Visit note: painting robot arm

The customer supplies builders of painting lines. They fit the arm into their own water-curtain booths, for plastic and metal goods, and service it with their own fitters. They want a floor-standing six-axis arm that carries four automatic spray guns, 200 a year.

**Work**
- Reach is 1.5 m from the upright first axis to the wrist centre.
- Payload is 6 kg, with its centre up to 150 mm ahead of the tool flange and 50 mm off its axis.
- Side-to-side gun passes run at up to 1 m/s, two shifts a day.
- The first axis turns at least 300° in all.
- Each gun needs paint, atomising air and trigger air.

**Surroundings**
- The booth has solvent vapour (zone 1, IEC 60079) and overspray. The arm must reach IP65.
- The control cabinet stands outside and isn't part of this job. It gives 220 V three-phase, 4 kW in all, and clean dry air.

**Fits**
- Tools mount to ISO 9409-1-40-4-M6.
- The foot takes four M16 on a 320 mm square.
- The line builders weld their own stands. We deliver the stand's top, at most 450 mm square.
- Arm, guns and stand top together may weigh 180 kg, for their 200 kg hoists.

**Safety and service**
- The three main axes need mechanical end stops to ISO 10218-1, at rated load, full speed and full reach.
- After a weekend without power the arm must still know its position.

**Cost**
- Works cost is to stay under €9,000, without guns and cabinet.

**Our means**
We are a medium-sized machine builder with turning, milling, sheet metal, welding, printing and painting. Founders, moulders, forges, extruders, gear cutters and dealers in motion parts are within a day's drive.

## Design

**1. What each axis has to hold**

The worst case is the arm stretched level with 6 kg. I estimate 18 kg for the lower arm, 20 for the elbow, 8 for forearm and fork, 3 for the wrist and 4 for lines.

- Shoulder (J2): 9.81 × (18×0.33 + 20×0.70 + 8×1.10 + 3×1.33 + 4×0.8 + 6×1.60) ≈ 450 N m.
- Elbow (J3), by the same sum: about 123 N m.
- J4 and J5 with the wrist bent: 6 × 9.81 × 0.275 = 16 N m.
- J6: 6 × 9.81 × 0.05 = 3 N m.

Two shifts a day mean that these must lie within continuous ratings.

**2. Two nearly equal links and no balancer**

The shoulder stands 180 mm ahead of the waist axis. The lower arm is 660 mm. The forearm is 650 mm long and lies 150 mm above the elbow axis, so elbow to wrist centre is 667 mm. Together that is 1,507 mm.

The forearm is raised because the J4 drive reaches back past the elbow axis. With crossing axes it would run into the elbow motor.

A 2 kW servo of 6.4 N m through 121:1 at 0.8 efficiency gives 620 N m at the shoulder. A 1.5 kW motor gives 465 N m, which leaves 3% over the estimate, so it loses. A spring balancer would allow it, but adds mass and joints in the overspray.

| Axis | Motor | Reducer | Rated N m | Speed °/s |
|---|---|---|---|---|
| J1 | 1.5 kW | cycloidal 121:1 | 412 | 148 |
| J2 | 2 kW | cycloidal 121:1 | 620 | 148 |
| J3 | 750 W | cycloidal 121:1 | 230 | 148 |
| J4 | 400 W | strain wave 80:1 | 63 | 225 |
| J5 | 200 W | strain wave 80:1 | 34 | 225 |
| J6 | 100 W | strain wave 50:1 | 12 | 360 |

A motor of 1.25 N m at the elbow would give 121 N m, which is too little. The main reducers' own bearings carry the links.

**3. Ordinary servos in solvent vapour**

Flameproof motors would be heavier, and dearer on all six axes. I put standard servos under sealed covers and flush the housings with air instead. This choice serves the cost aim most.

Three tubes feed 21, 25 and 33 L/min to the blind ends at wrist, elbow and shoulder. The air returns through the housings to an outlet valve that opens at 10 mbar. Power comes on only after 3 minutes with 65 L/min leaving, or 195 L. Loss of flow or pressure cuts it.

**4. Twelve hoses outside, cables inside**

Four guns need twelve hoses, a bundle 33 mm across. The hollow J4 drive has a liner of 19 mm bore, so the hoses don't fit. A drive large enough for them would load elbow and shoulder. They run outside, tied to conduit and forearm, and can be changed without opening the arm. The price is that they limit J4 and J6.

The J3 to J6 cables leave the turret in a 34.5 mm conduit, pass a tunnel on the lower arm and enter the elbow. J4 is a frameless motor on a hollow shaft, so the four wrist cables and an air tube go through its middle.

**5. A harness that turns 330° in the base**

Twelve cables and three tubes lie as a flat band, 30 × 21 mm, in a ring-shaped trough round the waist drive. The band's bend rolls along as the turret turns. A cast guard ring keeps it from the stop.

The Ø326 drum holds this on a 390 mm foot, and the stand top is 400 mm. The two 9 mm cables bend at 75 mm, only 8.3 diameters. The 6 mm ones get 10 to 11.

**6. A narrow wrist**

A J5 motor set straight behind its reducer would stand about 90 mm beyond the present side cover. I lay it across the fork and drive the reducer by a 1:1 toothed belt. The other cheek carries a hollow trunnion for the J6 leads.

**7. Stopping an overrun**

At full reach, links, payload and motor rotor come to about 60 kg m² about the shoulder, so at 2.58 rad/s its stop takes ½ × 60 × 2.58² = 200 J. The waist's takes more, since the whole arm lies 180 mm further out.

- Shoulder: a steel lug meets polyurethane blocks. 200 J in 8 mm peaks at 2 × 200/0.008 = 50 kN.
- Elbow: 40 J in 7 mm peaks at 11.4 kN.
- Both leave out the drive, which may push on at its peak: 1,850/0.082 = 22.6 kN and 610/0.062 = 9.8 kN. On equally stiff blocks the peaks become about 77 and 25 kN. A lug dowel then takes 51 kN but bears 45, and 21 but bears 18, so dowels and blocks must be resized.
- Waist: 330° of travel leave 30°, or 48 mm at 92 mm radius, for lug and stop together. Two such blocks of 30 mm don't fit, so the lug meets a sleeved Ø20 steel pin. The drive's peak gives 1,030/0.092 = 11.2 kN. At a 29 mm lever that is 325 N m over 785 mm³, or 414 MPa, which 42CrMo4 bears. A full-speed overrun bends the pin, which is then drawn by its thread and renewed. Whether it holds even that once isn't shown, and a bent pin guards no second overrun. The travel must shrink toward the 300° asked for, which leaves up to 60°. At 92 mm radius that is 96 mm, of which two blocks, the 15 mm lug and the present pin would fill 95, so lug and stop must move outside the turret's skirt: there, at 190 mm radius, 60° give 199 mm for the lug, polyurethane blocks and a stouter stop, to be sized for the waist's own blow.

**8. Cast aluminium for the links**

I estimate 50 kg of aluminium castings. In iron they would be about 130 kg, and the arm would miss 180 kg. Welded boxes would need many seams to hold air.

At 200 a year, twelve patterns for A356 sand castings cost far less than dies. Sand casting asks for 1.2° draft, core openings, and machining only at seats.

The lower arm is a box section about 138 × 56 mm with 7 to 8 mm walls, W ≈ 70 cm³. The shoulder blow with the drive pushing on, 77 kN × 0.082 m = 6.3 kN m, gives about 90 MPa, against 165 MPa yield in temper T6, which the model doesn't name yet.

**Making**

- Sand cast A356, machined and painted: base, connector box, turret, lower arm, elbow housing, forearm, fork and cast covers. The main reducers' seats are bored to H7.
- Turned or milled 6061: wrist body, caps, hub, J4 sleeve, the adapters of J3 and J6, and the gun holder, except for its stainless crossbar.
- Steel: C45 adapters for J1 and J2, bushes and rotor shaft; 42CrMo4 lugs and stop pin; stainless 303 trunnion and tool flange.
- Laser cut: flat covers.
- Knife cut, since FKM gives off hydrogen fluoride under a laser: 1 mm FKM gaskets and sponge gaskets.
- Printed PA12: harness guide and clamp.
- J1 and J2 share one motor adapter, and both side covers are one casting. This also serves the cost aim.

**Bought**

Servos with brakes and absolute encoders, reducers, bearings, seals, belt, connectors, valve and guns. Two lithium cells keep the turn counts. They are changed from outside, one at a time.

**Assembly and service**

1. Fit the waist and shoulder drives to the turret. Ream each lug's dowel holes into its reducer flange; the two then stay a pair.
2. Press in the stop pin, lay and clamp the harness in the open base, and draw it through the guide as the turret comes down.
3. Screw the waist reducer from below, then bolt the base to the stand.
4. Add the connector box, lower arm, and the elbow with its J3 and J4 drives.
5. Build forearm, fork and wrist on the bench, and screw them on.
6. Pull the cables toward the wrist, fit plugs, grease, close the covers and set zero with the pin gauge.
7. Mount guns and hoses on site.

Grease ports and covers are reached from outside. A new waist harness or stop pin means lifting the turret.

**Check against the brief**

- Reach: met, 1,507 mm.
- Payload: static torque is within every rating, by estimated masses; to be tested with hoses on.
- Gun passes: met from 0.5 m off the waist axis, 2.58 × 0.5 = 1.3 m/s.
- First axis: 330° for the bare arm, and at least 300° once its stop is changed; to be tested with the gun hoses, which need a long free loop behind the base to follow it. Beyond 140° either way the controller holds the shoulder to 130° forward, to clear the connectors.
- Two shifts: to be tested, above all the 9 mm cables, whose maker has to allow 8.3 diameters. The motors' ratings hold in open air; their heat under closed covers has to be worked out.
- Four guns with three lines each: met.
- IP65: to be tested.
- Zone 1: missed so far. The cells stay live without flushing air, so their circuit needs its own approval. It must be made intrinsically safe by resistors at the cells, also for changing one; their value and the charge that the encoders store have to be worked out. The flushed housings are to be tested and certified. Hoses and conduit must be antistatic, which the parts list doesn't ask for yet.
- Supply: 220 V met. The motors add up to 4.95 kW, so the controller holds the arm's total draw to 4 kW, a cap that is set at commissioning. It slows moves that load all six; to be tested.
- Tool flange: met, four M6 on a 40 mm circle, 50 mm pilot. Foot pattern: met, four 18 mm holes on a 320 mm square. Stand top: met, 400 mm of at most 450.
- Mass: met by estimate, 156 kg; to be weighed.
- End stops: missed at the waist, where the pin is spent after one full overrun and may not hold even that. The waist's blow, the blocks and stop outside the skirt, and how base and turret bear them have to be worked out. Shoulder and elbow miss too if the drive pushes on; they are to be tested with resized dowels and blocks.
- Position without power: provided for by the cells; to be tested.
- Works cost: not costed, so €9,000 isn't shown; prices of drives, castings and labour have to be added up before release. Flushed standard servos, sand castings and shared pieces serve it.

I haven't yet worked the new waist stop, the resized shoulder and elbow stops, the safe cell circuit, the antistatic hoses and conduit or the castings' temper into the model that follows. All hold up its release.

design.py (build123d, millimetres) builds the pieces and their assembly, and ends with product, the parts list, where each made piece names the folder of its shop programs. Part 1 of 5:

FILE: design.py
"""Six-axis spray-painting robot: 1.5 m arm, 6 kg payload, four automatic guns."""

import math
from collections import namedtuple
from functools import cache

from build123d import *


# ---------------------------------------------------------------- axes and pose
SHOULDER_X, SHOULDER_Z = 180, 395  # J2 from the middle of the foot
ARM_LENGTH = 660  # J2 to J3
FOREARM_RISE = 150  # J3 to the J4 axis
FOREARM_LENGTH = 650  # J3 to the wrist centre, along J4
FLANGE_REACH = 125  # wrist centre to the tool flange
POSE = {"J1": -4, "J2": -1, "J3": -4, "J4": 0, "J5": 98, "J6": 0}  # from the upright, square, straight position
LIMITS = {"J1": (-165, 165), "J2": (-80, 140), "J3": (-80, 75), "J4": (-180, 180), "J5": (-120, 120), "J6": (-360, 360)}
# Barred zone: with J1 beyond 140 either way the controller holds J2 to 130, which keeps the arm off the connectors

# ---------------------------------------------------------------- shop standards
DRAFT = 1.2  # degrees, on cast walls
SLOPE = math.tan(math.radians(DRAFT))
LEAD = 0.5  # lead-in chamfer of bores and spigots
EDGE = 0.5  # cut edges that a hand meets are broken so much; small pieces are tumbled instead
RING_LEAD, RING_LEAD_L = 0.9, 2.5  # the cone of 20 degrees that an O-ring slides over
SPOT_FACE = 2  # depth of a screw head's seat in a cast face
PLAY = 0.04  # comes off a spigot's diameter
PILOT_PLAY = 0.02  # the same on a motor's pilot
K5, G6, K7, P9, S6 = 0.01, -0.02, -0.005, -0.02, 0.04  # middles of the tolerances of bearing seats, keyways and pressed pins
GASKET, GASKET_FITTED = 1, 0.8  # FKM sheet, free and squeezed
FOAM, FOAM_FITTED = 2, 1.3  # closed-cell FKM sponge, free and squeezed
REBATE_SPARE = 0.3  # a flat plate lands on metal, and squeezes sponge in a rebate inside its screws, which is so much wider
MARK_D, MARK_DEPTH, PIN, PIN_L = 4, 3, 4, 10  # holes for the zero gauge; the dowels of J4 to J6
PITCH = {3: 0.5, 4: 0.7, 5: 0.8, 6: 1, 8: 1.25, 10: 1.5, 12: 1.75, 16: 2}
FINE = {8: 1, 10: 1, 20: 1.5, 40: 1.5}
CLEAR = {3: 3.4, 4: 4.5, 5: 5.5, 6: 6.6, 8: 9, 10: 11, 12: 13.5, 16: 18}
HEAD = {3: 5.5, 4: 7, 5: 8.5, 6: 10, 8: 13, 10: 16, 12: 18, 16: 24}  # ISO 4762
KEY = {3: 2.5, 4: 3, 5: 4, 6: 5, 8: 6, 10: 8, 12: 10, 16: 14}
SINK = {3: 6.5, 4: 8, 5: 10, 6: 11, 8: 14.5, 10: 17.5, 16: 33}  # counterbores
X, Y, Z = Vector(1, 0, 0), Vector(0, 1, 0), Vector(0, 0, 1)
UP = (Align.CENTER, Align.CENTER, Align.MIN)

# ---------------------------------------------------------------- bought drives
# AC servos with brake and encoder: frame, corner circle, pilot and its height, bolt circle, screw, flange, shaft and its length, key, length,
# height of the sockets on the side (0: they are on the tail), thread in the shaft's end
Servo = namedtuple("Servo", "frame corners pilot boss pcd screw flange shaft reach key length plug end")
SERVO_1 = Servo(130, 165, 110, 5, 145, 8, 12, 22, 50, 8, 176, 12, 6)
SERVO_2 = SERVO_1._replace(length=192)
SERVO_3 = Servo(80, 104, 70, 3, 90, 5, 8, 19, 35, 6, 150, 10, 6)
SERVO_5 = Servo(60, 80, 50, 3, 70, 4, 6, 14, 30, 5, 110, 0, 0)
SERVO_6 = Servo(40, 54, 30, 2.5, 46, 3, 4, 8, 25, 3, 95, 5.5, 3)
END_THREAD = {6: 16, 3: 9}  # depths
PLUG_AT, STATOR_END, BRAKE_END = 0.45, 0.64, 0.84  # shares of a servo's length
# Cycloidal reducers: z = 0 is the flange's seat, +z runs to the output
Cycloid = namedtuple("Cycloid", "od pilot pcd count screw flange below top out carrier out_pcd out_count out_screw dowel sleeve seal lug_pcd")
LARGE = Cycloid(190, 160, 175, 16, 8, 18, 30, 34, 44, 130, 92, 12, 10, 8, 35, 52, 146)
SMALL = Cycloid(133, 113, 123, 12, 5, 14, 24, 29, 38, 94, 60, 9, 8, 6, 30, 47, 98)
CYCLOID_RATIO = 121
ADAPTER_T, ADAPTER_SINK, ADAPTER_GAP, SEAL_T, CARRIER_SEAT = 17, 6.5, 2, 7, 4
O_RING, O_GROOVE_DEPTH, O_GROOVE_WIDTH, O_GROOVE_Z = 2, 1.5, 2.8, 8  # cord; the adapter's ring lies in the housing, so far from the motor face, and never passes the grease outlet
CASING_RING_Z, FACE_RING, FACE_RING_SEAT, BONDED_T = -8, 42, 46, 1  # O-rings on the casing and round the grease bores; bonded seals
LUG_T, LUG_SCREW, CAST_STOCK = 14, 5, 2
PLUG, OUTLET, OUTLET_NECK = 8, 10, (4, 3.5)  # grease goes in on the output's axis, and out at the motor's end through a neck
PLUG_L, PLUG_COLLAR, PLUG_RING_T, PLUG_SEAT = 8, (12, 3), 1, 13  # screw plugs DIN 908 and DIN 906, sealing ring DIN 7603
BUSH_D, BUSH_BORE, BUSH_L, BUSH_SEAT = LARGE.sleeve + 2, 30, 16, 9  # a bush in a bored seat centres a large carrier by its bore
BUSH_COLLAR, BUSH_END_PLAY = 40, 0.5  # its collar fills the seat, and the carrier's face shuts it in
CARRIER_ROOM = 2  # the recess round such a carrier is so much larger
# Strain-wave units with crossed roller bearing: z = 0 is the flange's seat, +z runs to the output
Wave = namedtuple("Wave", "od pcd count screw flange body top output out out_pcd out_count out_screw dowel_r ratio")
WAVE_4 = Wave(115, 102, 12, 4, 9, 90, 17, 76, 21, 57, 12, 4, 33, 80)
WAVE_5 = Wave(90, 84, 12, 3, 9, 70, 18, 52, 24, 36, 8, 4, 20, 80)
WAVE_6 = Wave(79, 71, 6, 4, 8, 56, 23, 44, 27, 17, 4, 4, 16, 50)
WAVE_4_BELOW, WAVE_4_INPUT_Z, WAVE_4_INPUT_D, WAVE_4_INPUT_PCD, WAVE_4_BORE = 28, -34, 60, 52, 29
WAVE_5_SHAFT, WAVE_5_BOSS = 10, (48, 9)  # the boss holds the input's bearing and seal
WAVE_6_PILOT, WAVE_6_BELOW, WAVE_6_BORE, J6_INPUT_SEAL = 52, 5, 8, (16, 24, 3)
WAVE_SEAT = 3  # depth of the recess that centres an output

# ---------------------------------------------------------------- stand plate and base
STAND, STAND_T = 400, 20
FOOT, FOOT_T, FOOT_R, FOOT_BOLTS, FOOT_DOWEL, FOOT_SPARE = 390, 18, 45, 320, (176, 112), (122, 172)
FOOT_SLOT = 12  # the far dowel stands in a slot so long, in line with the near one, and only clocks the foot
DRUM_R, DRUM_TOP, DRUM_WALL, DRUM_LIP = 163, 176, 10, 147
PEDESTAL_R, PEDESTAL_WALL, PEDESTAL_ROOF = 77, 13, 98
STAND_OPENING = 2 * (PEDESTAL_R - PEDESTAL_WALL)  # lets the screws of the J1 carrier be reached
STOP_R, STOP_D, STOP_Z, STOP_DEPTH, STOP_H, STOP_BOSS_HALF, STOP_SLEEVE = 92, 20, 90, 56, 36, 18, 26
V_RING_SEAT, V_RING, V_RING_DEPTH = 306, 6.5, 6  # V-ring 300 L, 8 high as fitted
TROUGH_Z, TROUGH_ROUND, TAPE_T, CLIP_T, EARTH_AT = 16, 8, 0.5, 1.5, (54, -10)
BAND, LOOP_R = (30, 21), (133, 127)  # the harness lies flat, three layers deep; radius of its lower and upper run
CLIP_ANGLE, CLIP_W, CLIP_ROOF, CLIP_REACH, CLIP_ROUND, CLIP_SINK = 235, 16, 8, 23, 1, 5
CLIP_PAD, CLIP_PAD_FITTED = 10, 5.5  # closed-cell sponge under the clamp's roof presses the band onto the floor: free and squeezed
GUARD_R, GUARD_WALL, GUARD_TOP, GUARD_GAP, GUARD_ROUND = 107, 6, 148, 18, 5  # a ring between harness and stop, open at the clamp
SHELF_ANGLES, SHELF_Z, SHELF_T, TAPE_ANGLES = (100, 226), 146, 8, (241, 455)  # a shelf bears the upper run; slide tape lines the way of the bend
GREASE_ANGLE, GREASE_Z, GREASE_RIB, GREASE_NIPPLE, GREASE_TUBE = 120, 34, 24, 12, 6  # J1's inlet is led to the side
BOX_FRONT, BOX_LENGTH, BOX_W, BOX_H, BOX_Z, BOX_WALL, BOX_FLOOR, BOX_BEVEL = -168, 90, 146, 148, 97, 7, 9, 8
BOX_WINDOW, BOX_WINDOW_Z, BOX_SCREWS, PLATE_SCREWS, PLATE_T = (88, 60), -24, (112, 60), (124, 126), 4
BOX_COLUMN, BOX_GASKET_W = 18, 4.5
BOX_NECK_HALF, BOX_NECK_STOCK = BOX_W / 2 + 5, 6  # the neck is cast with bevelled corners, which break the edges of its land
CONNECTOR_Y, CONNECTOR_Z, CONNECTOR_SCREWS, CONNECTOR_CUT = 29, -8, (32, 103), (35, 82)  # size 16B
CONNECTOR_H, HOOD_H, HOOD_GLAND, HOOD_GLAND_Y = 29, 56, 22, 18
AIR_Z, AIR_PITCH, AIR_PORTS, AIR_THREAD = 56, 24, 4, 10  # three feeds of purge air, and the pressure tap
# In the box's far wall sit the purge outlet and two holders, whose cells are changed from outside, one at a time
PORT, PORT_LAND, PORT_X, PORT_Z, CELLS_Y, VALVE_Y = 20, 28, -70, 50, (36, 6), -30
HOLDER_IN, HOLDER_OUT, VALVE_IN, VALVE_OUT, PORT_HEX = 32, 30, 10, 34, 24
BOARD, BOARD_T, BOARD_Z, BOARD_SCREWS, STANDOFF = (90, 46), 1.6, 36, (82, 38), 8
CELL_PLUGS = [(8, 17), (8, 6)]
BOARD_PLUGS_X, BOARD_PLUG_Y, BOARD_PLUG_H = [11 * k - 27.5 for k in range(6)], -17, 7
LABEL_ANGLE, LABEL_Z, LABEL_SIZE, FOIL = 224, 110, (52, 30), 0.4

# ---------------------------------------------------------------- turret
J1_SEAT = 162
SKIRT_R, SKIRT_Z, SKIRT_TOP = 174, 178, 198
TURRET_R, TURRET_HALF, TURRET_WALL, TURRET_FLOOR, RIM_Z, RIM_W = 152, 98, 10, 194, 305, 18
TURRET_CORNER, COVER_EDGE = 14, 6
NOSE_LOW, NOSE_HIGH = (105, 148, 55), (128, 226, 62)  # where the flank ends, front, half width of the front
SEAM_X, ROOF_Z, ROOF_SLOPE, ROOF_BEVEL, COVER_WALL = 67, 436, 0.4, 29, 6
COVER_SCREWS, FLUTE, COVER_LAND = [(-42, 89), (-42, -89), (-131, 56), (-131, -56)], 20, 10
COVER_DOWEL_X, COVER_DOWEL_Y, COVER_DOWEL_LEAN = 40, 88, 15  # they lean back, so the screws draw the cover against its front gasket too
BARREL_R, BARREL_END, BARREL_BORE, J2_SEAT = 102, 122, 176, -86
SHOULDER_COVER_H, SHOULDER_COVER_PCD, DRUM_COVER_WALL, DRUM_SPIGOT = 42, 187, 5, 3
GLAND_AT, GLAND_BOSS, GLAND_BLEND, GLAND_Y, GLAND_THREAD, GLAND_WALL, CONDUIT = (2, 253), 92, 5, -142, 40, 8, 34.5
POST_AT, POST_BOSS, POST_TOP = (-96, -114), 26, 298
EYE, EYE_X, EYE_TOP = 10, 245, 488  # eye bolts lift the folded robot by the post's boss, its twin on the far side, and one on the barrel
ZERO_X, ZERO_PAD, ZERO_PAD_TOP = -164, 20, 209
FLANK_EARTH = (72, 235, 18)  # x, z and pitch of two earth screws
GUIDE_X, GUIDE_Y, GUIDE_BEND, GUIDE_WALL, GUIDE_ROUND, GUIDE_PLAY = -118.5, -33, 33, 2.5, 5, 0.5  # the harness turns up through the floor: mouth and inner radius
GUIDE_TAB, GUIDE_SCREWS = (30, 18, 4), 16

# ---------------------------------------------------------------- lower arm
HUB_R, TIP_R, WAIST = 106, 71, ((90, 56), (69, 330))  # half width and height where the shank leaves the hub, and at its middle
ARM_IN, ARM_EDGE, ARM_OUT, ARM_BEVEL, ARM_WALL = -106, -144, -162, 22, 7
HUB_GAP, TIP_SKIRT_R, J3_SEAT, ARM_ROUND = 2, 80, -76, 8
HOLLOW_Z = (112, 578)
DUCT_Z, DUCT_R, DUCT_Y, DUCT_WALL = (112, 566), 31, -186, 5
WINDOWS_Z, WINDOW, ARM_COVER, ARM_COVER_T = (195, 345, 495), (56, 100), (92, 440), 2
SHOULDER_CAP, ELBOW_CAP = (144, 20), (100, 13)
CAP_BEVEL_TURN, CAP_BEVEL_AT, CAP_BEVEL = 24, 22, 17  # direction, start from the axis and slope of the cut that clears the conduit
ARM_EARTH = (48, 100)
# A steel lug ends each main axis. Flange screws hold it down, and two hardened dowels, reamed through it into the flange, take the blow.
# Its place round the reducer, half angle, radii and height; number of screws, seat and pocket of their heads; size and angle of the dowels
Lug = namedtuple("Lug", "rv at half inner reach height screws seat pocket dowel dowel_at")
LUGS = {
    "J1": Lug(LARGE, 270 - 180 / LARGE.count, 41, 80.5, 103, 32, 4, 5, 16, (8, 32), 360 / LARGE.count),
    "J2": Lug(LARGE, 270, 31, 67, 96, 38, 3, 30, SINK[8], (8, 32), 180 / LARGE.count),
    "J3": Lug(SMALL, 90, 49, 57, 67, 23, 3, 15, 16, (5, 20), 42),
}
WAIST_LUG_FOOT, WAIST_LUG_NOSE = 16, 15  # the foot passes over the stop, and the nose meets it at 167 degrees
# Blocks of hard polyurethane, 70 Shore D, end the lugs' tracks in the arm, and have room to swell toward the reducer. An overrun at full speed, with payload and
# rotor, squeezes them by 27%: 200 J in 8 mm at J2 (peak 50 kN, 33 kN on a dowel that bears 45), 40 J in 7 mm at J3 (11.5 kN, 9.5 kN on one that bears 18)
BUMPER_ANGLE, OVERRUN, TRACK_CORNER, TRACK_SPARE = {"J2": 21, "J3": 24}, {"J2": 0.3, "J3": 1}, {"J2": 5.5, "J3": 4.5}, 1.5

# ---------------------------------------------------------------- elbow housing
ELBOW_R, ELBOW_END, ELBOW_BORE, ELBOW_COVER_H, ELBOW_COVER_PCD = 86, 104, 144, 34, 156
CASE_W, CASE_H, CASE_REAR, CASE_FRONT, CASE_WALL = 120, 128, -92, 24, 8
NOSE_D, NOSE_FROM, NOSE_END, J4_SEAT = 132, 112, 150, 116
NECK_HALF, NECK_REAR, NECK_ROUND, NECK_BLEND, NECK_BLEND_END = 48, -86, 16, 11, 72
ACCESS, ACCESS_Z, ACCESS_SCREWS, ACCESS_T = (92, 64), 50, (76, 48), 3
ACCESS_WINDOW, ACCESS_GASKET_W = (60, 36, 8), 7
REAR_COVER_H, REAR_RIM, REAR_BEVEL, REAR_BOSS, REAR_BOSS_H, REAR_SCREWS = 24, 6, 9, 80, 18, (104, 110)
ELBOW_GLAND_X, ELBOW_GLAND_Y = 4, -88
GLAND_FLARE = 7  # the boss's hollow widens into the case, which keeps the wall even at its root
J4_SEAL, J4_SEAL_LEAD = (100, 120, 12), (3, 6)  # the lip rides up a cone, ISO 6194
# J4 motor, along the reducer's z
SLEEVE_D, SLEEVE_END, SLEEVE_PCD = 88, -88, 79
STATOR_D, STATOR_BORE, STATOR_Z, ROTOR_BORE = 70, 49, (-74, -44), 40
J4_BEARING, J4_BEARING_PLAY, BRAKE_SPIGOT = (35, 47, 7), 0.02, 2  # the reducer's bearings locate the rotor, so this outer ring slides in a G6 bore
J4_SPRING, J4_SPRING_H = (41, 46.6, 0.6), 2.2  # wave washer on the outer ring: 3.9 high when free, 65 N as fitted
J4_BEARING_Z = SLEEVE_END + BRAKE_SPIGOT + J4_SPRING_H
BRAKE_D, BRAKE_T, BRAKE_PCD, BRAKE_BORE = 68, 22, 60, 34
ENCODER_D, ENCODER_T, ENCODER_PCD, ENCODER_BORE = 62, 12, 54, 32
BRAKE_KEY, BRAKE_KEY_L, BRAKE_KEYWAY = 3, 16, 1.8  # DIN 6885 A
SHAFT_BORE, SHAFT_FLANGE_T, LINER_D, LINER_WALL, LINER_REAR = 25, 5, 22, 1.5, -128
LEAD_SLOT, LEAD_SLOT_R, J4_PLUG_AT = 8, 30, (-54, 0, FOREARM_RISE + 41)  # the stator's lead leaves the sleeve outside the brake

# ---------------------------------------------------------------- forearm and fork
HUB_FACE, FLANGE_D, FLANGE_T, FLANGE_PCD, FLANGE_PILOT = 166, 122, 11, 112, 82
FLANGE_ANGLES = (60, 80, 100, 120)  # above and below, where a driver passes the fork
COLLAR_D, COLLAR_T = 94, 8
COLLAR_PCD, COLLAR_COUNT, COLLAR_PILOT, COLLAR_SEAT, FORK_MOUTH = 62, 8, 50, 73, 40  # the fork's screws are driven through the tube
TUBE_D, TUBE_WALL, FORK_ROOT = (99, 89), 6, -222  # the fork's sizes are from the wrist centre
FORK_SECTIONS = [(-215, 92, 90, 44), (-195, 101, 88, 38), (-160, 118, 86, 26), (-125, 121, 85, 16), (-90, 121, 84, 12)]  # x, width, height, corner
CHEEK_R, CHEEK_IN, CHEEK_OUT, CROTCH, CROTCH_HALF = 54, 45, 62, -74, 36
SIDE_REAR, SIDE_REAR_HALF, SIDE_CORNER, SIDE_H, SIDE_WALL, SIDE_BEVEL, SIDE_RAMP = -174, 37, 27, 26, 4, 10, 20
SIDE_SCREWS = [(-168, 0), (-92, 38.5), (-92, -38.5), (-34, 44.5), (-34, -44.5), (49.5, 0)]
BELT_CENTRES, BELT_PITCH, BELT_W, BELT_Y, PULLEY_TEETH = 117, 3, 9, 77, 30  # HTD 324-3M-9
J5_SEAT, J5_PLATE, J5_PLATE_Y, J5_PLATE_T, J5_PLATE_SCREWS, J5_TRAVEL = 53, (88, 62, 20), 53, 6, (80, 18), 4
J5_BEARING, J5_BEARING_Y, TRUNNION_D, TRUNNION_PCD, TRUNNION_BORE, TRUNNION_T, TRUNNION_LAND = (50, 65, 7), -29, 76, 65, 40, 7, 3
J5_SEAL, J5_SEAL_LEAD, TRUNNION_PILOT = (55, 70, 7), (2, 3.5), 56  # the lip clears the bearing's seat and rides up a cone, ISO 6194
# The J6 leads are tied in a spool that turns with the wrist, and lie round it in one loose turn, up to two plugs on the right cheek
SPOOL_D, SPOOL_BORE, SPOOL_Y, SPOOL_L, SPOOL_FLANGE, SPOOL_FLANGE_T, SPOOL_SLOT, SPOOL_TIE_Z = 30, 26, -26, 57, 49, 2, (20, 14), 22
LINE_PLUG_D, LINE_PLUG_L, J6_PLUG_X, J6_PLUGS_Z, PLUG_CLIP_X, PLUG_CLIP_REACH = 12, 34, -88, (-23, -7), -66, 12

# ---------------------------------------------------------------- wrist and tool
WRIST_HALF, WRIST_FRONT, WRIST_TAIL, TAIL_HALF, TAIL_CAP_H = 43, 58, -50, 35, 12
J6_ROOM, J6_ROOM_R, J6_ADAPTER_T, NOSE_CAP_H, NOSE_SCREWS, TAIL_SCREWS, J6_SEAL = (54, 50), 7, 12, 34, (66, 66), (52, 70), (55, 70, 8)
LEAD_BLOCK, LEAD_BLOCK_END, LEAD_GROOVE, LEAD_GROOVE_END = (SERVO_6.plug, 14, 12), 36, (28, 2), 18  # the J6 motor's leads leave toward its tail, and go in along a groove
TOOL_PCD, TOOL_PILOT, TOOL_PILOT_L, TOOL_RECESS, TOOL_DOWEL, TOOL_FLOOR = 40, 50, 6.5, 25, 6, 10  # ISO 9409-1-40-4-M6
GUN_PLATE, GUN_PLATE_T, GUN_PLATE_SEAT = 62, 12, 2
STEM, STEM_SCREWS, BAR_D, BAR_LENGTH, BAR_Z, BAR_X, SLIT = (42, 26, 168), 20, 12, 176, 282, -6, 1.5
STEM_EARTH_Z = 190
GUN_Y, GUN_TILT, CLAMP, CLAMP_REACH, GUN_BODY = (-71, -35, 35, 71), 10, (22, 22, 48), 20, (36, 28, 74)


# ================================================================ helpers
Holes = namedtuple("Holes", "plane spots d depth kind pitch edge", defaults=[0, 0])  # the plane's z points out of the work
DRILL_POINT = 0.3  # its length, as a share of the diameter


def face(origin, out, across=None):
    """A working plane: it looks along out."""
    return Plane(origin, x_dir=across or (Y * out.X if out.X else X), z_dir=out)


def flipped(plane):
    return Plane(plane.origin, x_dir=plane.x_dir, z_dir=-plane.z_dir)


def radial(seat, angle, r, z, tilt=0):
    """A plane that looks outward from the seat's axis; tilt turns it toward the seat's z."""
    return Plane(seat.location * Rot(0, 0, angle) * Pos(r, 0, z) * Rot(0, 90 - tilt, 0))


def polar(r, angle):
    return r * math.cos(math.radians(angle)), r * math.sin(math.radians(angle))


def ring(pcd, count, start=0.0):
    return [polar(pcd / 2, start + 360 * k / count) for k in range(count)]


def mirrored(spots):
    """The same spots, seen from the other side."""
    return [(x, -y) for x, y in spots]


def corners(a, b):
    return [(i * a / 2, j * b / 2) for i, j in ((1, 1), (-1, 1), (-1, -1), (1, -1))]


def tapped(plane, spots, d, depth, through=False, fine=False):
    return Holes(plane, spots, d, depth, "tap through" if through else "tap", (FINE if fine else PITCH)[d])


def clear(plane, spots, d, depth):
    return Holes(plane, spots, CLEAR[d], depth, "through")


def sunk(plane, spots, d, depth):
    return Holes(plane, spots, SINK[d], depth, "flat")


def reamed(plane, spots, d, depth, through=False, jig=False):
    """In a jig the reamer goes as deep as the drill."""
    return Holes(plane, spots, d, depth, "ream through" if through else "ream jig" if jig else "ream")


def eased(holes):
    """The same holes, with their mouths broken."""
    return holes._replace(edge=EDGE)


def zero_mark(seat, angle, r, z):
    """One of two holes across a joint: a two-pin gauge drops into both when the axis is at zero."""
    return Holes(radial(seat, angle, r + 1, z), [(0, 0)], MARK_D, MARK_DEPTH + 1, "drill")


def pilot(holes):
    """Diameter and depth of the drilling that comes before a tap or reamer."""
    if holes.kind.startswith("tap"):
        return round((holes.d - holes.pitch) * 20) / 20, holes.depth + 2.5 * holes.pitch
    return holes.d - 0.2, holes.depth + (holes.kind != "ream jig")


def drill(*patterns):
    """Cuts hole patterns in the part that is being built."""
    tools = []
    for h in patterns:
        tool = Solid.make_cylinder(h.d / 2, h.depth, Plane.XY.offset(-h.depth))
        if h.kind in ("tap", "ream"):
            d, depth = pilot(h)
            tool = tool + Solid.make_cylinder(d / 2, depth, Plane.XY.offset(-depth))
        if h.kind == "pointed":
            tool = tool + Solid.make_cone(h.d / 2, 0, DRILL_POINT * h.d, flipped(Plane.XY.offset(-h.depth)))
        if h.edge:
            tool = tool + Solid.make_cone(h.d / 2 + h.edge, h.d / 2, h.edge, flipped(Plane.XY))
        tools += [tool.moved(h.plane.location * Pos(*spot)) for spot in h.spots]
    add(tools, mode=Mode.SUBTRACT)


def rim_of(part, plane):
    """The outline of the part's face that lies in the plane."""
    return part.faces().filter_by(plane).filter_by(lambda f: abs(plane.to_local_coords(f.center()).Z) < 1e-3).sort_by(SortBy.AREA)[-1].outer_wire().edges()


def spun(points, plane=Plane.XY):
    """A body of revolution about the plane's z, through (r, z); a third number rounds that corner."""
    with BuildPart() as body:
        with BuildSketch(Plane.XZ):
            add(outline(points))
        revolve(axis=Axis.Z)
    return body.part.moved(plane.location)


def outline(points):
    """A flat face through (x, y); a third number rounds that corner."""
    area = sum(a[0] * b[1] - a[1] * b[0] for a, b in zip(points, [*points[1:], points[0]]))
    with BuildSketch() as sketch:
        Polygon(*[p[:2] for p in (points if area > 0 else points[::-1])], align=None)
        for x, y, r in (p for p in points if len(p) > 2):
            fillet(sketch.vertices().sort_by_distance((x, y, 0))[0], r)
    return sketch.sketch


def rounded(w, h, r):
    return outline([(x, y, r) for x, y in corners(w, h)])


def ridged(w, h, r):
    """A rounded rectangle for a mould that parts at x = 0: top and bottom fall away from there."""
    low = h / 2 - SLOPE * w / 2
    return outline([(w / 2, low, r), (0, h / 2), (-w / 2, low, r), (-w / 2, -low, r), (0, -h / 2), (w / 2, -low, r)])


def sector(radii, first, last, corner, first_corner=None):
    """A piece of a ring between two angles, with rounded corners."""
    with BuildSketch() as sketch:
        with BuildLine():
            for r in radii:
                ThreePointArc(polar(r, first), polar(r, (first + last) / 2), polar(r, last))
            for angle in (first, last):
                Line(*(polar(r, angle) for r in radii))
        make_face()
        for angle, size in ((first, first_corner or corner), (last, corner)):
            fillet([sketch.vertices().sort_by_distance((*polar(r, angle), 0))[0] for r in radii], size)
    return sketch.sketch


def disc(d):
    return Face(Wire.make_circle(d / 2))


def prism(shape, plane, start, end, taper=0.0):
    """The shape, drawn on the plane, from z = start to end, narrowing by taper degrees."""
    with BuildPart() as body:
        with BuildSketch(Plane.XY if end > start else Plane.XY.rotated((180, 0, 0))):
            add(shape if end > start else shape.mirror(Plane.XZ))
        extrude(amount=abs(end - start), taper=taper)
    return body.part.moved(plane.offset(start).location)


def rod(d, plane, start, end):
    return Solid.make_cylinder(d / 2, abs(end - start), plane.offset(min(start, end)))


def ruled(plane, *levels):
    """A ruled loft through (z, shape) on the plane."""
    return Solid.make_loft([shape.face().outer_wire().moved(plane.offset(z).location) for z, shape in levels], ruled=True)


def bored(plane, *steps):
    """A stepped bore below the plane, (diameter, depth) each, with a lead-in at every mouth."""
    points, z = [(0, 0)], 0
    for d, depth in steps:
        points += [(d / 2 + LEAD, -z), (d / 2, -z - LEAD), (d / 2, -depth)]
        z = depth
    return spun([*points, (0, -z)], plane)


def coned(profile, d, z, lead):
    """The same turned profile, with a cone (rise, length) in place of the chamfer that starts diameter d at z."""
    k = next(i for i, (r, at) in enumerate(profile) if r == d / 2 and at > z)
    return [*profile[: k - 1], (d / 2 - lead[0], z), (d / 2, z + lead[1]), *profile[k + 1 :]]


def steps(*sizes, lead=LEAD):
    """One side of a turned profile through (diameter, from z, to z), each outer corner chamfered; a negative diameter is a bore."""
    points, around = [], [-math.inf, *(d for d, _, _ in sizes), -math.inf]
    chamfer = lambda step: 0 if step <= 0 else step / 2 if step <= 2 else lead  # a small step is all cone
    for (d, a, b), before, after in zip(sizes, around, around[2:]):
        first, last = chamfer(d - before), chamfer(d - after)
        for p in ((abs(d / 2 - first), a), (abs(d / 2), a + first), (abs(d / 2), b - last), (abs(d / 2 - last), b)):
            if not points or math.dist(p, points[-1]) > 1e-6:
                points.append(p)
    return points


def lathe_body(outside, inside=None):
    """A turned piece from its outer and inner profile, both running toward +z."""
    return spun([*outside, *(inside[::-1] if inside else [(0, outside[-1][1]), (0, outside[0][1])])])


def sheet_part(shape, thickness):
    with BuildPart() as sheet:
        with BuildSketch():
            add(shape)
        extrude(amount=thickness)
    return sheet.part


def pierced(shape, spots, d, *windows):
    """A flat shape with clearance holes for screws of size d, and windows."""
    with BuildSketch() as sketch:
        add(shape)
        for window in windows:
            add(window, mode=Mode.SUBTRACT)
        if spots:
            with Locations(*spots):
                Circle(CLEAR[d] / 2, mode=Mode.SUBTRACT)
    return sketch.sketch


def motor_z(rv):
    return -(rv.below + ADAPTER_GAP + ADAPTER_T)


def flange_spots(unit):
    return ring(unit.pcd, unit.count)


def output_spots(unit):
    return ring(unit.out_pcd, unit.out_count, 90)


def dowel_spot(rv):
    return [polar(rv.carrier / 2 - rv.dowel, 90 + (rv.out_count // 2 + 0.5) * 360 / rv.out_count)]


def wave_dowel(w):
    return [polar(w.dowel_r, 90 - 180 / w.out_count)]


def motor_spots(servo):
    return ring(servo.pcd, 4, 45)


def drive_core(rv, servo, seat):
    """The cored room for a cycloidal drive: round for the reducer, square for the motor's flange."""
    with BuildPart() as core:
        add(rod(rv.pilot - 6, seat, 0, motor_z(rv) + CAST_STOCK))
        add(prism(rounded(servo.frame + 4, servo.frame + 4, servo.frame / 8), seat, motor_z(rv) - LUG_T - 1, motor_z(rv) + CAST_STOCK))
    return core.part


def drive_bore(rv, seat):
    """The H7 seat of reducer and adapter: a cone at its mouth for the reducer's O-ring, and the groove for the adapter's."""
    r, floor = rv.pilot / 2, motor_z(rv)
    a, b = (floor + O_GROOVE_Z + side * O_GROOVE_WIDTH / 2 for side in (1, -1))
    return spun([(0, 0), (r + RING_LEAD, 0), (r, -RING_LEAD_L), (r, a), (r + O_GROOVE_DEPTH, a), (r + O_GROOVE_DEPTH, b), (r, b), (r, floor), (0, floor)], seat)


def carrier_steps(rv):
    """From the rim of a carrier's recess: the recess, the seat of its O-ring and, for a large one, that of its centring bush."""
    ring_seat = FACE_RING_SEAT, CARRIER_SEAT + O_GROOVE_DEPTH
    if rv == LARGE:
        return (rv.carrier + CARRIER_ROOM, CARRIER_SEAT), ring_seat, (BUSH_COLLAR, CARRIER_SEAT + BUSH_SEAT)
    return (rv.carrier, CARRIER_SEAT), ring_seat


def drive_holes(rv, seat):
    return [tapped(seat, flange_spots(rv), rv.screw, 2 * rv.screw + 4), tapped(seat.offset(motor_z(rv)), ring(rv.lug_pcd, 4), LUG_SCREW, 10)]


def outlet_holes(rv, seat, angle, length, tilt=0):
    """A grease outlet from the gap between reducer and adapter: its thread, its drilling and its neck."""
    mouth, (d, neck) = radial(seat, angle, rv.pilot / 2, -rv.below - ADAPTER_GAP / 2, tilt).offset(length), OUTLET_NECK
    thread = tapped(mouth, [(0, 0)], OUTLET, OUTLET + 4, fine=True)
    return [thread, Holes(mouth, [(0, 0)], pilot(thread)[0], length - neck, "pointed"), Holes(mouth.offset(neck - length), [(0, 0)], d, neck + 1, "through")]


# ================================================================ base
SOLE = flipped(Plane.XY)
J1_FACE = face((0, 0, J1_SEAT), -Z)
PEDESTAL_FACE = face((0, 0, J1_SEAT - LARGE.out + CARRIER_SEAT), Z)
BOX_FACE = face((BOX_FRONT, 0, BOX_Z), -X)
PLATE_FACE = BOX_FACE.offset(BOX_LENGTH)
V_RING_FACE, V_RING_LAND = Plane.XY.offset(DRUM_TOP - V_RING_DEPTH), V_RING_SEAT + 40
FOOT_SPOTS, SPARE_SPOTS = corners(FOOT_BOLTS, FOOT_BOLTS), [FOOT_SPARE, *mirrored([FOOT_SPARE])]  # the spare holes suit a shorter stand
FOOT_DOWELS = [(-FOOT_DOWEL[0], -FOOT_DOWEL[1]), (FOOT_DOWEL[0], FOOT_DOWEL[1])]
STOP_ANGLE = 180 - LUGS["J1"].at  # opposite the lug
STOP_SPOT, NIPPLE_FACE = polar(STOP_R, STOP_ANGLE), radial(Plane.XY, GREASE_ANGLE, DRUM_R, GREASE_Z)
STAND_TOP, FOOT_TOP, FOOT_PIN = Plane.XY.offset(STAND_T), Plane.XY.offset(FOOT_T), 10
STAND_HOLES = [eased(tapped(STAND_TOP, FOOT_SPOTS, 16, STAND_T, through=True)), eased(reamed(STAND_TOP, FOOT_DOWELS, FOOT_PIN, STAND_T, through=True))]
BASE_HOLES = [
    clear(SOLE, FOOT_SPOTS + SPARE_SPOTS, 16, FOOT_T),
    eased(sunk(FOOT_TOP, FOOT_SPOTS + SPARE_SPOTS, 16, SPOT_FACE)),
    eased(reamed(SOLE, mirrored(FOOT_DOWELS[:1]), FOOT_PIN, FOOT_T, through=True)),
    reamed(PEDESTAL_FACE.offset(-CARRIER_SEAT), mirrored(dowel_spot(LARGE)), LARGE.dowel, 11),
    clear(PEDESTAL_FACE.offset(-CARRIER_SEAT), output_spots(LARGE), LARGE.out_screw, J1_SEAT - LARGE.out - PEDESTAL_ROOF),
    tapped(PEDESTAL_FACE.offset(-CARRIER_SEAT), [(0, 0)], PLUG, J1_SEAT - LARGE.out - PEDESTAL_ROOF, through=True),
    sunk(face((0, 0, PEDESTAL_ROOF), -Z), output_spots(LARGE), LARGE.out_screw, SPOT_FACE),
    tapped(BOX_FACE, corners(*BOX_SCREWS), 6, 14),
    tapped(Plane.XY.offset(TROUGH_Z), [polar(LOOP_R[0] - CLIP_REACH, CLIP_ANGLE)], 5, 12),
    reamed(Plane.XY.offset(STOP_Z), [STOP_SPOT], STOP_D, STOP_DEPTH, jig=True),
    tapped(NIPPLE_FACE, [(0, 0)], GREASE_NIPPLE, 16),
    Holes(NIPPLE_FACE, [(0, 0)], GREASE_NIPPLE - PITCH[GREASE_NIPPLE], DRUM_R - PEDESTAL_R + PEDESTAL_WALL + 1, "through"),
    Holes(V_RING_FACE, [(ZERO_X, 0)], MARK_D, 2 * MARK_DEPTH, "drill"),
]


def stand_outline():
    with BuildSketch() as sketch:
        RectangleRounded(STAND, STAND, 20)
        Circle(STAND_OPENING / 2, mode=Mode.SUBTRACT)
    return sketch.sketch


def make_stand_plate():
    with BuildPart() as plate:
        with BuildSketch():
            add(stand_outline())
        extrude(amount=STAND_T)
        chamfer(plate.edges().filter_by(Plane.XY), EDGE)
        drill(*STAND_HOLES)
    return plate.part


def foot_slot():
    x, y = FOOT_DOWELS[1]
    with BuildSketch() as slot:
        with Locations((x, y)):
            SlotOverall(FOOT_SLOT, FOOT_PIN + PLAY, rotation=math.degrees(math.atan2(y, x)))
    return slot.sketch


@cache
def base_skin():
    with BuildPart() as skin:
        with BuildSketch():
            RectangleRounded(FOOT, FOOT, FOOT_R)
        extrude(amount=FOOT_T, taper=3)
        fillet(skin.edges().group_by(Axis.Z)[-1], 4)
        add(spun([(0, 1), (DRUM_R + 10, 1), (DRUM_R + 10, FOOT_T), (DRUM_R, FOOT_T, 6), (DRUM_R - SLOPE * (DRUM_TOP - FOOT_T), DRUM_TOP), (0, DRUM_TOP)]))
        with BuildSketch(Plane.XY.offset(1)):  # neck for the connector box
            flank = [(-100, BOX_NECK_HALF), (BOX_FRONT + EDGE, BOX_NECK_HALF), (BOX_FRONT - BOX_NECK_STOCK, BOX_NECK_HALF - BOX_NECK_STOCK - EDGE)]
            Polygon(*flank, *mirrored(flank[::-1]), align=None)
        extrude(amount=BOX_Z + BOX_H / 2, taper=DRAFT)
    return skin.part


def box_window():
    return Pos(0, BOX_WINDOW_Z) * rounded(*BOX_WINDOW, 12)


@cache
def base_trough():
    """The two ring-shaped rooms, for the stop and for the harness loop, and the window to the connector box."""
    wall, top, guard = DRUM_R - DRUM_WALL, PEDESTAL_FACE.origin.Z, GUARD_R + GUARD_WALL
    with BuildPart() as room:
        add(spun([
            (0, top), (PEDESTAL_R, top), (PEDESTAL_R + 2, TROUGH_Z, 8), (GUARD_R - 1, TROUGH_Z, GUARD_ROUND), (GUARD_R, GUARD_TOP, 2), (guard, GUARD_TOP, 3), (guard + 1, TROUGH_Z, GUARD_ROUND),
            (wall, TROUGH_Z, TROUGH_ROUND), (wall - 1, GUARD_TOP, 8), (DRUM_LIP, DRUM_TOP - 16, 8), (DRUM_LIP, DRUM_TOP), (0, DRUM_TOP),
        ]))
        add(prism(Pos(GUARD_R + GUARD_WALL / 2, 0) * rounded(26, GUARD_GAP, 2), Plane(Rot(0, 0, CLIP_ANGLE)), TROUGH_Z, GUARD_TOP + 1))
        add(prism(sector((PEDESTAL_R - 7, GUARD_R + GUARD_WALL / 2), STOP_ANGLE - STOP_BOSS_HALF, STOP_ANGLE + STOP_BOSS_HALF, 2), Plane.XY, 0, STOP_Z), mode=Mode.SUBTRACT)
        add(prism(sector((GUARD_R + GUARD_WALL / 2, wall + 3), *SHELF_ANGLES, 2), Plane.XY, SHELF_Z - SHELF_T, SHELF_Z), mode=Mode.SUBTRACT)
        rib = Pos(GREASE_Z / 2, 0) * rounded(GREASE_Z + GREASE_RIB, GREASE_RIB, GREASE_RIB / 2 - 2)  # the grease tube runs in it
        add(prism(rib, NIPPLE_FACE, 0, PEDESTAL_R - 7 - DRUM_R), mode=Mode.SUBTRACT)
        add(prism(box_window(), BOX_FACE, -50, 6))
    return room.part


def base_hollow():
    r = PEDESTAL_R - PEDESTAL_WALL
    return spun([(0, 0), (r + 2, 0), (r - 1, PEDESTAL_ROOF, 6), (0, PEDESTAL_ROOF)])


@cache
def make_base():
    with BuildPart() as base:
        add(base_skin())
        add([base_trough(), base_hollow()], mode=Mode.SUBTRACT)
        add(prism(rounded(BOX_W + 20, 2 * (BOX_Z - FOOT_T - 2), 1), BOX_FACE, 0, 10), mode=Mode.SUBTRACT)  # land of the box
        add(bored(PEDESTAL_FACE, *carrier_steps(LARGE)), mode=Mode.SUBTRACT)
        add(spun([(V_RING_SEAT / 2, 0), (V_RING_LAND / 2, 0), (V_RING_LAND / 2, 10), (V_RING_SEAT / 2, 10)], V_RING_FACE), mode=Mode.SUBTRACT)
        add(prism(foot_slot(), Plane.XY, 0, FOOT_T), mode=Mode.SUBTRACT)
        chamfer([*rim_of(base.part, SOLE), *base.edges(Select.LAST).filter_by(Plane.XY)], EDGE)
        drill(*BASE_HOLES)
    return base.part


STOP_PROFILES = steps((STOP_D + S6, -STOP_DEPTH, STOP_H)), None
STOP_HOLES = [tapped(Plane.XY.offset(STOP_H), [(0, 0)], 8, 12)]


def make_stop_block():
    return turned(STOP_PROFILES, *STOP_HOLES)


def make_waist_bumper():
    with BuildPart() as sleeve:
        with BuildSketch():
            Circle(STOP_SLEEVE / 2)
            Circle(STOP_D / 2, mode=Mode.SUBTRACT)
        extrude(amount=STOP_H)
    return sleeve.part


CLIP_H = BAND[1] + CLIP_PAD_FITTED + CLIP_ROOF


def make_harness_clamp():  # origin under its screw
    near, far, roof_z = CLIP_REACH - BAND[0] / 2, CLIP_REACH + BAND[0] / 2, CLIP_H - CLIP_ROOF
    with BuildPart() as clamp:
        with BuildSketch(Plane.XZ):
            add(outline([(-near, 0), (near, 0), (near, roof_z, CLIP_ROUND), (far, roof_z, CLIP_ROUND), (far, TROUGH_ROUND), (far + 3, TROUGH_ROUND), (far + 3, CLIP_H, 5), (-near, CLIP_H, 2)]))
        extrude(amount=CLIP_W / 2, both=True)
        top = Plane.XY.offset(CLIP_H)
        drill(clear(top, [(0, 0)], 5, CLIP_H), sunk(top, [(0, 0)], 5, CLIP_SINK))
    return clamp.part


def make_clamp_pad():
    return sheet_part(rounded(BAND[0] - 2 * CLIP_ROUND, CLIP_W, CLIP_ROUND), CLIP_PAD)


def bevelled(a, b, c, r):
    """A rectangle of half sides a and b whose corners are cut off by c, and rounded."""
    return outline([p for i, j, turn in ((1, 1, 1), (-1, 1, -1), (-1, -1, 1), (1, -1, -1)) for p in [(i * a, j * (b - c), r), (i * (a - c), j * b, r)][::turn]])


def box_outline(inset=0.0):
    return bevelled(BOX_W / 2 - inset, BOX_H / 2 - inset, BOX_BEVEL - 0.6 * inset, 3)


def box_mouth(grow=0.0):
    """The box's inside at its open end, round the four screw columns."""
    return bevelled(BOX_W / 2 - BOX_WALL - 2 + grow, BOX_H / 2 - BOX_WALL - 2 + grow, BOX_COLUMN + 0.6 * grow, 6 + grow)


PORT_FACE = Plane((PORT_X, 0, PORT_Z), x_dir=Y, z_dir=-X)
PORT_SPOTS = [(y, 0) for y in (*CELLS_Y, VALVE_Y)]
PORT_HOLES = [Holes(PORT_FACE.offset(3), PORT_SPOTS, PORT_LAND, 3, "flat"), tapped(PORT_FACE, PORT_SPOTS, PORT, BOX_WALL, through=True, fine=True)]
BOARD_SPOTS = [(x, BOARD_Z + y) for x, y in corners(*BOARD_SCREWS)]
BOX_HOLES = [
    tapped(Plane.XY.offset(BOX_LENGTH), corners(*PLATE_SCREWS), 5, 12),
    clear(flipped(Plane.XY), corners(*BOX_SCREWS), 6, BOX_FLOOR),
    tapped(flipped(Plane.XY), mirrored(BOARD_SPOTS), 3, BOX_FLOOR, through=True),
    tapped(flipped(Plane.XY), mirrored([EARTH_AT]), 5, BOX_FLOOR, through=True),
]


@cache
def box_skin():
    return prism(box_outline(), Plane.XY, 0, BOX_LENGTH, DRAFT)


@cache
def box_room():
    with BuildPart() as room:
        add(prism(box_mouth(), Plane.XY, BOX_FLOOR, BOX_LENGTH))
        fillet(room.edges().group_by(Axis.Z)[0], 2)
        add(prism(box_window(), Plane.XY, 0, BOX_FLOOR))
    return room.part


def make_connector_box():
    with BuildPart() as box:
        add(box_skin())
        add(box_room(), mode=Mode.SUBTRACT)
        add(prism(box_mouth(BOX_GASKET_W + REBATE_SPARE), Plane.XY, BOX_LENGTH - FOAM_FITTED, BOX_LENGTH), mode=Mode.SUBTRACT)
        drill(*BOX_HOLES, *PORT_HOLES)
    return box.part


CONNECTOR_SPOTS = [(side * CONNECTOR_Y, CONNECTOR_Z) for side in (1, -1)]
CONNECTOR_SCREW_SPOTS = [(x + u, y + v) for x, y in CONNECTOR_SPOTS for u, v in corners(*CONNECTOR_SCREWS)]
AIR_SPOTS = [(AIR_PITCH * (k - (AIR_PORTS - 1) / 2), AIR_Z) for k in range(AIR_PORTS)]
PLATE_HOLES = [tapped(Plane.XY.offset(PLATE_T), CONNECTOR_SCREW_SPOTS, 4, PLATE_T, through=True)]


def connector_plate_outline():
    return pierced(box_outline(2), corners(*PLATE_SCREWS), 5, *[Pos(*spot) * rounded(*CONNECTOR_CUT, 3) for spot in CONNECTOR_SPOTS], *[Pos(*spot) * disc(AIR_THREAD + 0.5) for spot in AIR_SPOTS])


def make_connector_plate():
    with BuildPart() as plate:
        with BuildSketch():
            add(connector_plate_outline())
        extrude(amount=PLATE_T)
        drill(*PLATE_HOLES)
    return plate.part


def box_gasket_outline():
    return pierced(box_mouth(BOX_GASKET_W), [], 5, box_mouth())


# ================================================================ turret
J2_FACE = face((SHOULDER_X, J2_SEAT, SHOULDER_Z), -Y)
BARREL_FACE = face((SHOULDER_X, BARREL_END, SHOULDER_Z), Y)
GLAND_FACE = face((GLAND_AT[0], GLAND_Y, GLAND_AT[1]), -Y)
RIM_FACE, SKIRT_FACE, EYE_FACE = Plane.XY.offset(RIM_Z), face((0, 0, SKIRT_Z), -Z), Plane.XY.offset(EYE_TOP)
SHOULDER_COVER_SPOTS = ring(SHOULDER_COVER_PCD, 6)
POST_SPOTS, FLANK_FACE = [POST_AT, *mirrored([POST_AT])], face((FLANK_EARTH[0], -TURRET_HALF, FLANK_EARTH[1]), -Y, -Z)
FLANK_SPOTS = [(side * FLANK_EARTH[2] / 2, 0) for side in (1, -1)]
COVER_DOWEL_FACE, COVER_DOWELS = Plane(Pos(COVER_DOWEL_X, 0, RIM_Z) * Rot(0, -COVER_DOWEL_LEAN, 0)), [(0, COVER_DOWEL_Y), (0, -COVER_DOWEL_Y)]
J1_OUTLET, J2_OUTLET = outlet_holes(LARGE, J1_FACE, 105, 95, tilt=3), outlet_holes(LARGE, J2_FACE, 30, 21.5)
GUIDE_SIZE = [size + 2 * (GUIDE_PLAY + GUIDE_WALL) for size in BAND]
GUIDE_FACE, GUIDE_REACH = face((GUIDE_X, GUIDE_Y, SKIRT_Z), Z), GUIDE_BEND + GUIDE_SIZE[1]
GUIDE_SPOTS = [(side * GUIDE_SCREWS / 2, GUIDE_REACH + GUIDE_TAB[1] / 2) for side in (1, -1)]

TURRET_HOLES = [
    *drive_holes(LARGE, J1_FACE),
    tapped(flipped(GUIDE_FACE), mirrored(GUIDE_SPOTS), 5, 10),
    *drive_holes(LARGE, J2_FACE),
    tapped(BARREL_FACE, SHOULDER_COVER_SPOTS, 5, 12),
    tapped(RIM_FACE, COVER_SCREWS, 5, 12),
    eased(tapped(Plane.XY.offset(POST_TOP), POST_SPOTS, EYE, 2 * EYE)),
    eased(tapped(EYE_FACE, [(EYE_X, 0)], EYE, 2 * EYE)),
    reamed(COVER_DOWEL_FACE.offset(1), COVER_DOWELS, 6, 13, jig=True),
    tapped(FLANK_FACE, FLANK_SPOTS, 5, TURRET_WALL + 1, through=True),
    eased(Holes(Plane.XY.offset(ZERO_PAD_TOP), [(ZERO_X, 0)], MARK_D, ZERO_PAD_TOP - SKIRT_Z, "through")),  # a pin drops through it into the base when J1 is at zero
    zero_mark(J2_FACE, 0, BARREL_R - 2, -6),
    *J1_OUTLET,
    *J2_OUTLET,
]


def plan(inset, nose, height):
    """The turret from above: round behind, flat flanks, and a nose or a straight cut in front; height gives z at each x."""
    r, half, pointed = TURRET_R - inset, TURRET_HALF - inset, isinstance(nose, tuple)
    x = -math.sqrt(r * r - half * half)
    right = [(nose[0] - inset / 2, -half), (nose[1] - inset, inset / 2 - nose[2])] if pointed else [(nose, -half)]
    crest = [(nose[1] - inset + 3, 0)] if pointed else []
    with BuildSketch() as sketch:
        with BuildLine():
            Polyline((x, -half), *right, *crest, *mirrored(right[::-1]), (x, half))
            ThreePointArc((x, half), (-r, 0), (x, -half))
        make_face()
        fillet([v for v in sketch.vertices() if v.X < 0 or (pointed and abs(v.Y) > 1)], TURRET_CORNER)
    lifted = lambda edge, *shares: [Vector(p.X, p.Y, height(p.X)) for p in (edge @ share for share in shares)]
    return Wire([Edge.make_line(*lifted(e, 0, 1)) if e.geom_type == GeomType.LINE else Edge.make_three_point_arc(*lifted(e, 0, 0.5, 1)) for e in sketch.wire().edges()])


def level(z):
    return lambda x: z


def roof(drop):
    return lambda x: ROOF_Z - drop + ROOF_SLOPE * x


def gable(x, inset=0.0, low=RIM_Z - 1):
    """The turret's section at x, above the rim."""
    half, top, bevel = TURRET_HALF - inset, roof(inset)(x), ROOF_BEVEL - inset / 2
    return [(half, low), (half, top - bevel), (half - bevel, top), (0, top + 1.5), (bevel - half, top), (-half, top - bevel), (-half, low)]


@cache
def turret_skin():
    axis = face((SHOULDER_X, 0, SHOULDER_Z), Y)
    with BuildPart() as skin:
        add(Solid.make_loft([plan(0, NOSE_LOW, level(SKIRT_TOP - 4)), plan(0, NOSE_HIGH, level(RIM_Z + 6)), plan(0, NOSE_HIGH, level(RIM_Z + 50))], ruled=True))
        add(prism(rounded(400, 400, 1), face((SEAM_X, 0, RIM_Z + 200), -X), 0, 300), mode=Mode.SUBTRACT)  # the cover's place
        add(ruled(Plane.YZ, (SEAM_X, outline(gable(SEAM_X, 0, RIM_Z + 30))), (NOSE_HIGH[0] - 8, outline(gable(SEAM_X + 22, 0, RIM_Z + 30)))))
        add(spun([(0, -1), (HUB_R + 2, -1), (HUB_R + 3, 20), (0, 20)], J2_FACE.offset(1)), mode=Mode.SUBTRACT)  # room for the arm's hub
        add(spun([(0, J2_SEAT), (BARREL_R + SLOPE * J2_SEAT, J2_SEAT), (BARREL_R, 0), (BARREL_R - SLOPE * BARREL_END, BARREL_END), (0, BARREL_END)], axis))
        add(spun([(0, J1_SEAT), (LARGE.od / 2 + 2, J1_SEAT), (LARGE.od / 2 + 2, SKIRT_Z), (SKIRT_R, SKIRT_Z), (SKIRT_R, SKIRT_TOP, 4), (TURRET_R + 8, SKIRT_TOP + 1.5), (TURRET_R - 12, SKIRT_TOP + 3), (0, SKIRT_TOP + 6)]))
        add(Solid.make_loft([plan(-9, NOSE_LOW, level(SKIRT_TOP - 2)), plan(-8, NOSE_LOW, level(SKIRT_TOP + 7)), plan(2, NOSE_LOW, level(SKIRT_TOP + 12))], ruled=True))  # plinth
        add(spun([(0, -50), (GLAND_BOSS / 2 + 5, -50), (GLAND_BOSS / 2 + 5, GLAND_Y + TURRET_HALF + 0.5), (GLAND_BOSS / 2, GLAND_Y + TURRET_HALF + 6, 2 * GLAND_BLEND), (GLAND_BOSS / 2 - 2, 0, 5), (0, 0)], GLAND_FACE))
        add(prism(Pos(0, SKIRT_TOP + 11 - GLAND_AT[1]) * rounded(50, 34, 3), GLAND_FACE, GLAND_Y + TURRET_HALF - 4, -6, 2))  # fills the slit under the boss
        x, y, r = *POST_AT, POST_BOSS / 2
        boss = [(x + r + 1, -TURRET_HALF + 3), (x - r - 1, -TURRET_HALF + 3), (x - r, y - r, 10), (x + r, y - r, 10)]
        add([prism(outline([(u, side * v, *more) for u, v, *more in boss]), Plane.XY, SKIRT_TOP - 2, POST_TOP) for side in (1, -1)])
        add(prism(Pos(EYE_X, 0) * disc(POST_BOSS), Plane.XY, SHOULDER_Z + 55, EYE_TOP))
        add(prism(Pos(ZERO_X + 5, 0) * rounded(ZERO_PAD, ZERO_PAD, 3), Plane.XY, SKIRT_TOP - 2, ZERO_PAD_TOP))
    return skin.part


@cache
def turret_room():
    """The cored inside: both motors' rooms and the way to the conduit gland."""
    axis = face((SHOULDER_X, 0, SHOULDER_Z), Y)
    with BuildPart() as room:
        add(Solid.make_loft([plan(TURRET_WALL, NOSE_LOW, level(TURRET_FLOOR)), plan(TURRET_WALL, (NOSE_HIGH[0] - 3, NOSE_HIGH[1] - 16, NOSE_HIGH[2]), level(RIM_Z - RIM_W))], ruled=True))
        add(Solid.make_loft([plan(RIM_W, NOSE_HIGH[0], level(RIM_Z - RIM_W - 1)), plan(RIM_W, NOSE_HIGH[0], level(RIM_Z))], ruled=True))
        add(prism(outline(gable(SEAM_X, RIM_W + 1)), Plane.YZ, SEAM_X - 1, NOSE_HIGH[0] - 8))
        add(prism(rounded(84, 84, 20), face((SHOULDER_X - 32, 14, 0), Z), RIM_Z - RIM_W - 2, SHOULDER_Z - 40))
        add(rod(2 * (LARGE.od / 2 + 2), J1_FACE, 0, motor_z(LARGE) - LUG_T), mode=Mode.SUBTRACT)
        add(rod(2 * BARREL_R - 6, J2_FACE, 30, motor_z(LARGE) - LUG_T), mode=Mode.SUBTRACT)
        add(rod(BARREL_BORE - 4, axis, J2_SEAT - motor_z(LARGE) + LUG_T, BARREL_END))
        add([drive_core(LARGE, SERVO_1, J1_FACE), drive_core(LARGE, SERVO_2, J2_FACE)])
        add(rod(GLAND_BOSS - 20, GLAND_FACE, -GLAND_WALL, -60))
        add(rod(GLAND_THREAD - 6, GLAND_FACE, 0, -GLAND_WALL - 1))
    return room.part


def guide_slot():
    return Pos(0, GUIDE_REACH / 2) * rounded(GUIDE_SIZE[0] + 2 * GUIDE_PLAY, GUIDE_REACH + 2 * GUIDE_PLAY, GUIDE_ROUND + GUIDE_PLAY)


@cache
def make_turret():
    with BuildPart() as turret:
        add(turret_skin())
        add(turret_room(), mode=Mode.SUBTRACT)
        for seat in (J1_FACE, J2_FACE):
            add(drive_bore(LARGE, seat), mode=Mode.SUBTRACT)
        add(bored(BARREL_FACE, (BARREL_BORE, DRUM_SPIGOT + 3)), mode=Mode.SUBTRACT)
        add(bored(GLAND_FACE, (GLAND_THREAD + 0.5, GLAND_WALL + 1)), mode=Mode.SUBTRACT)
        add(prism(guide_slot(), GUIDE_FACE, 0, TURRET_FLOOR - SKIRT_Z + 1), mode=Mode.SUBTRACT)
        chamfer([edge for cut in (SKIRT_FACE, EYE_FACE, BARREL_FACE) for edge in rim_of(turret.part, cut)], EDGE)
        drill(*TURRET_HOLES)
    return turret.part


COVER_FOOT, COVER_FRONT = RIM_Z + GASKET_FITTED, SEAM_X - FOAM_FITTED
TURRET_COVER_HOLES = [
    clear(face((0, 0, COVER_FOOT), -Z), COVER_SCREWS, 5, COVER_LAND + SPOT_FACE),
    sunk(Plane.XY.offset(COVER_FOOT + COVER_LAND + SPOT_FACE), COVER_SCREWS, 5, SPOT_FACE),
    reamed(flipped(COVER_DOWEL_FACE.offset(-0.5)), COVER_DOWELS, 6, 11, jig=True),
]


def cover_body(wall, front):
    return Solid.make_loft([plan(wall, front, level(COVER_FOOT)), plan(wall + 2, front, roof(ROOF_BEVEL + wall / 2)), plan(ROOF_BEVEL + wall / 2, front, roof(wall * 1.1))], ruled=True)


def cover_shell(front):
    body = cover_body(0, front)
    return body.fillet(COVER_EDGE, [e for e in body.edges() if e.center().X < front - 1 and min((e @ 0).Z, (e @ 1).Z) > COVER_FOOT + 1 and abs((e % 0.5).Z) < 0.45])


def flutes(grow, start):
    """Upright channels that lead a driver to the cover's screws, open to the outside."""
    way = lambda x, y: 90 * math.copysign(1, y) if x > -100 else math.degrees(math.atan2(y, x))
    r = FLUTE / 2 + grow
    shape = outline([(-r, r, r - 1), (-r, -r, r - 1), (30, -r - 2), (30, r + 2)])
    return [prism(shape, Plane(Pos(x, y) * Rot(0, 0, way(x, y))), start, ROOF_Z + 20, -DRAFT) for x, y in COVER_SCREWS]


def dowel_bosses(start):
    return [prism(Pos(COVER_DOWEL_X - 2, y + math.copysign(3, y)) * rounded(22, 22, 8), Plane.XY, start, RIM_Z + 18) for _, y in COVER_DOWELS]


@cache
def turret_cover_skin():
    with BuildPart() as skin:
        add(cover_shell(COVER_FRONT))
        add(flutes(0, COVER_FOOT + COVER_LAND + SPOT_FACE), mode=Mode.SUBTRACT)
    return skin.part


@cache
def turret_cover_room():
    with BuildPart() as room:
        add(cover_body(COVER_WALL, COVER_FRONT + 1))
        add([*flutes(COVER_WALL - 1, RIM_Z), *dowel_bosses(RIM_Z)], mode=Mode.SUBTRACT)
    return room.part


def make_turret_cover():
    with BuildPart() as cover:
        add(turret_cover_skin())
        add(turret_cover_room(), mode=Mode.SUBTRACT)
        drill(*TURRET_COVER_HOLES)
    return cover.part


def rim_gasket_outline():
    """Both ends press against the turret's upright face."""
    dowels = [Pos(COVER_DOWEL_X, y) * disc(7.5) for _, y in COVER_DOWELS]
    return pierced(Face(plan(0.5, SEAM_X + 0.1, level(0))), COVER_SCREWS, 5, Face(plan(RIM_W - 1, SEAM_X + 5, level(0))), *dowels)


def front_gasket_outline():
    """Both feet press on the rim gasket."""
    half, top = TURRET_HALF - 2, roof(0.5)(SEAM_X)
    side = lambda i, low: [(TURRET_HALF - 0.5 - i, low), (half - i, top - ROOF_BEVEL - i / 2), (half - ROOF_BEVEL + 2 - i / 2, top - i)]
    arch = lambda i, low: outline([*side(i, low), *((-u, v) for u, v in side(i, low)[::-1])])
    return pierced(arch(0, COVER_FOOT - 0.2), [], 5, arch(14, RIM_Z - 1))


# Round motor covers: outer radius, height, bore that centres them, bolt circle
DrumCover = namedtuple("DrumCover", "r height bore spots")
SHOULDER_COVER = DrumCover(BARREL_R - 3, SHOULDER_COVER_H, BARREL_BORE, SHOULDER_COVER_SPOTS)
ELBOW_COVER = DrumCover(ELBOW_R - 2, ELBOW_COVER_H, ELBOW_BORE, ring(ELBOW_COVER_PCD, 4))
DRUM_LAND = 10  # under a screw's head


def drum_cover_skin(c):
    return spun([(0, 0), (c.r, 0), (c.r - 2, c.height, 9), (0, c.height)])
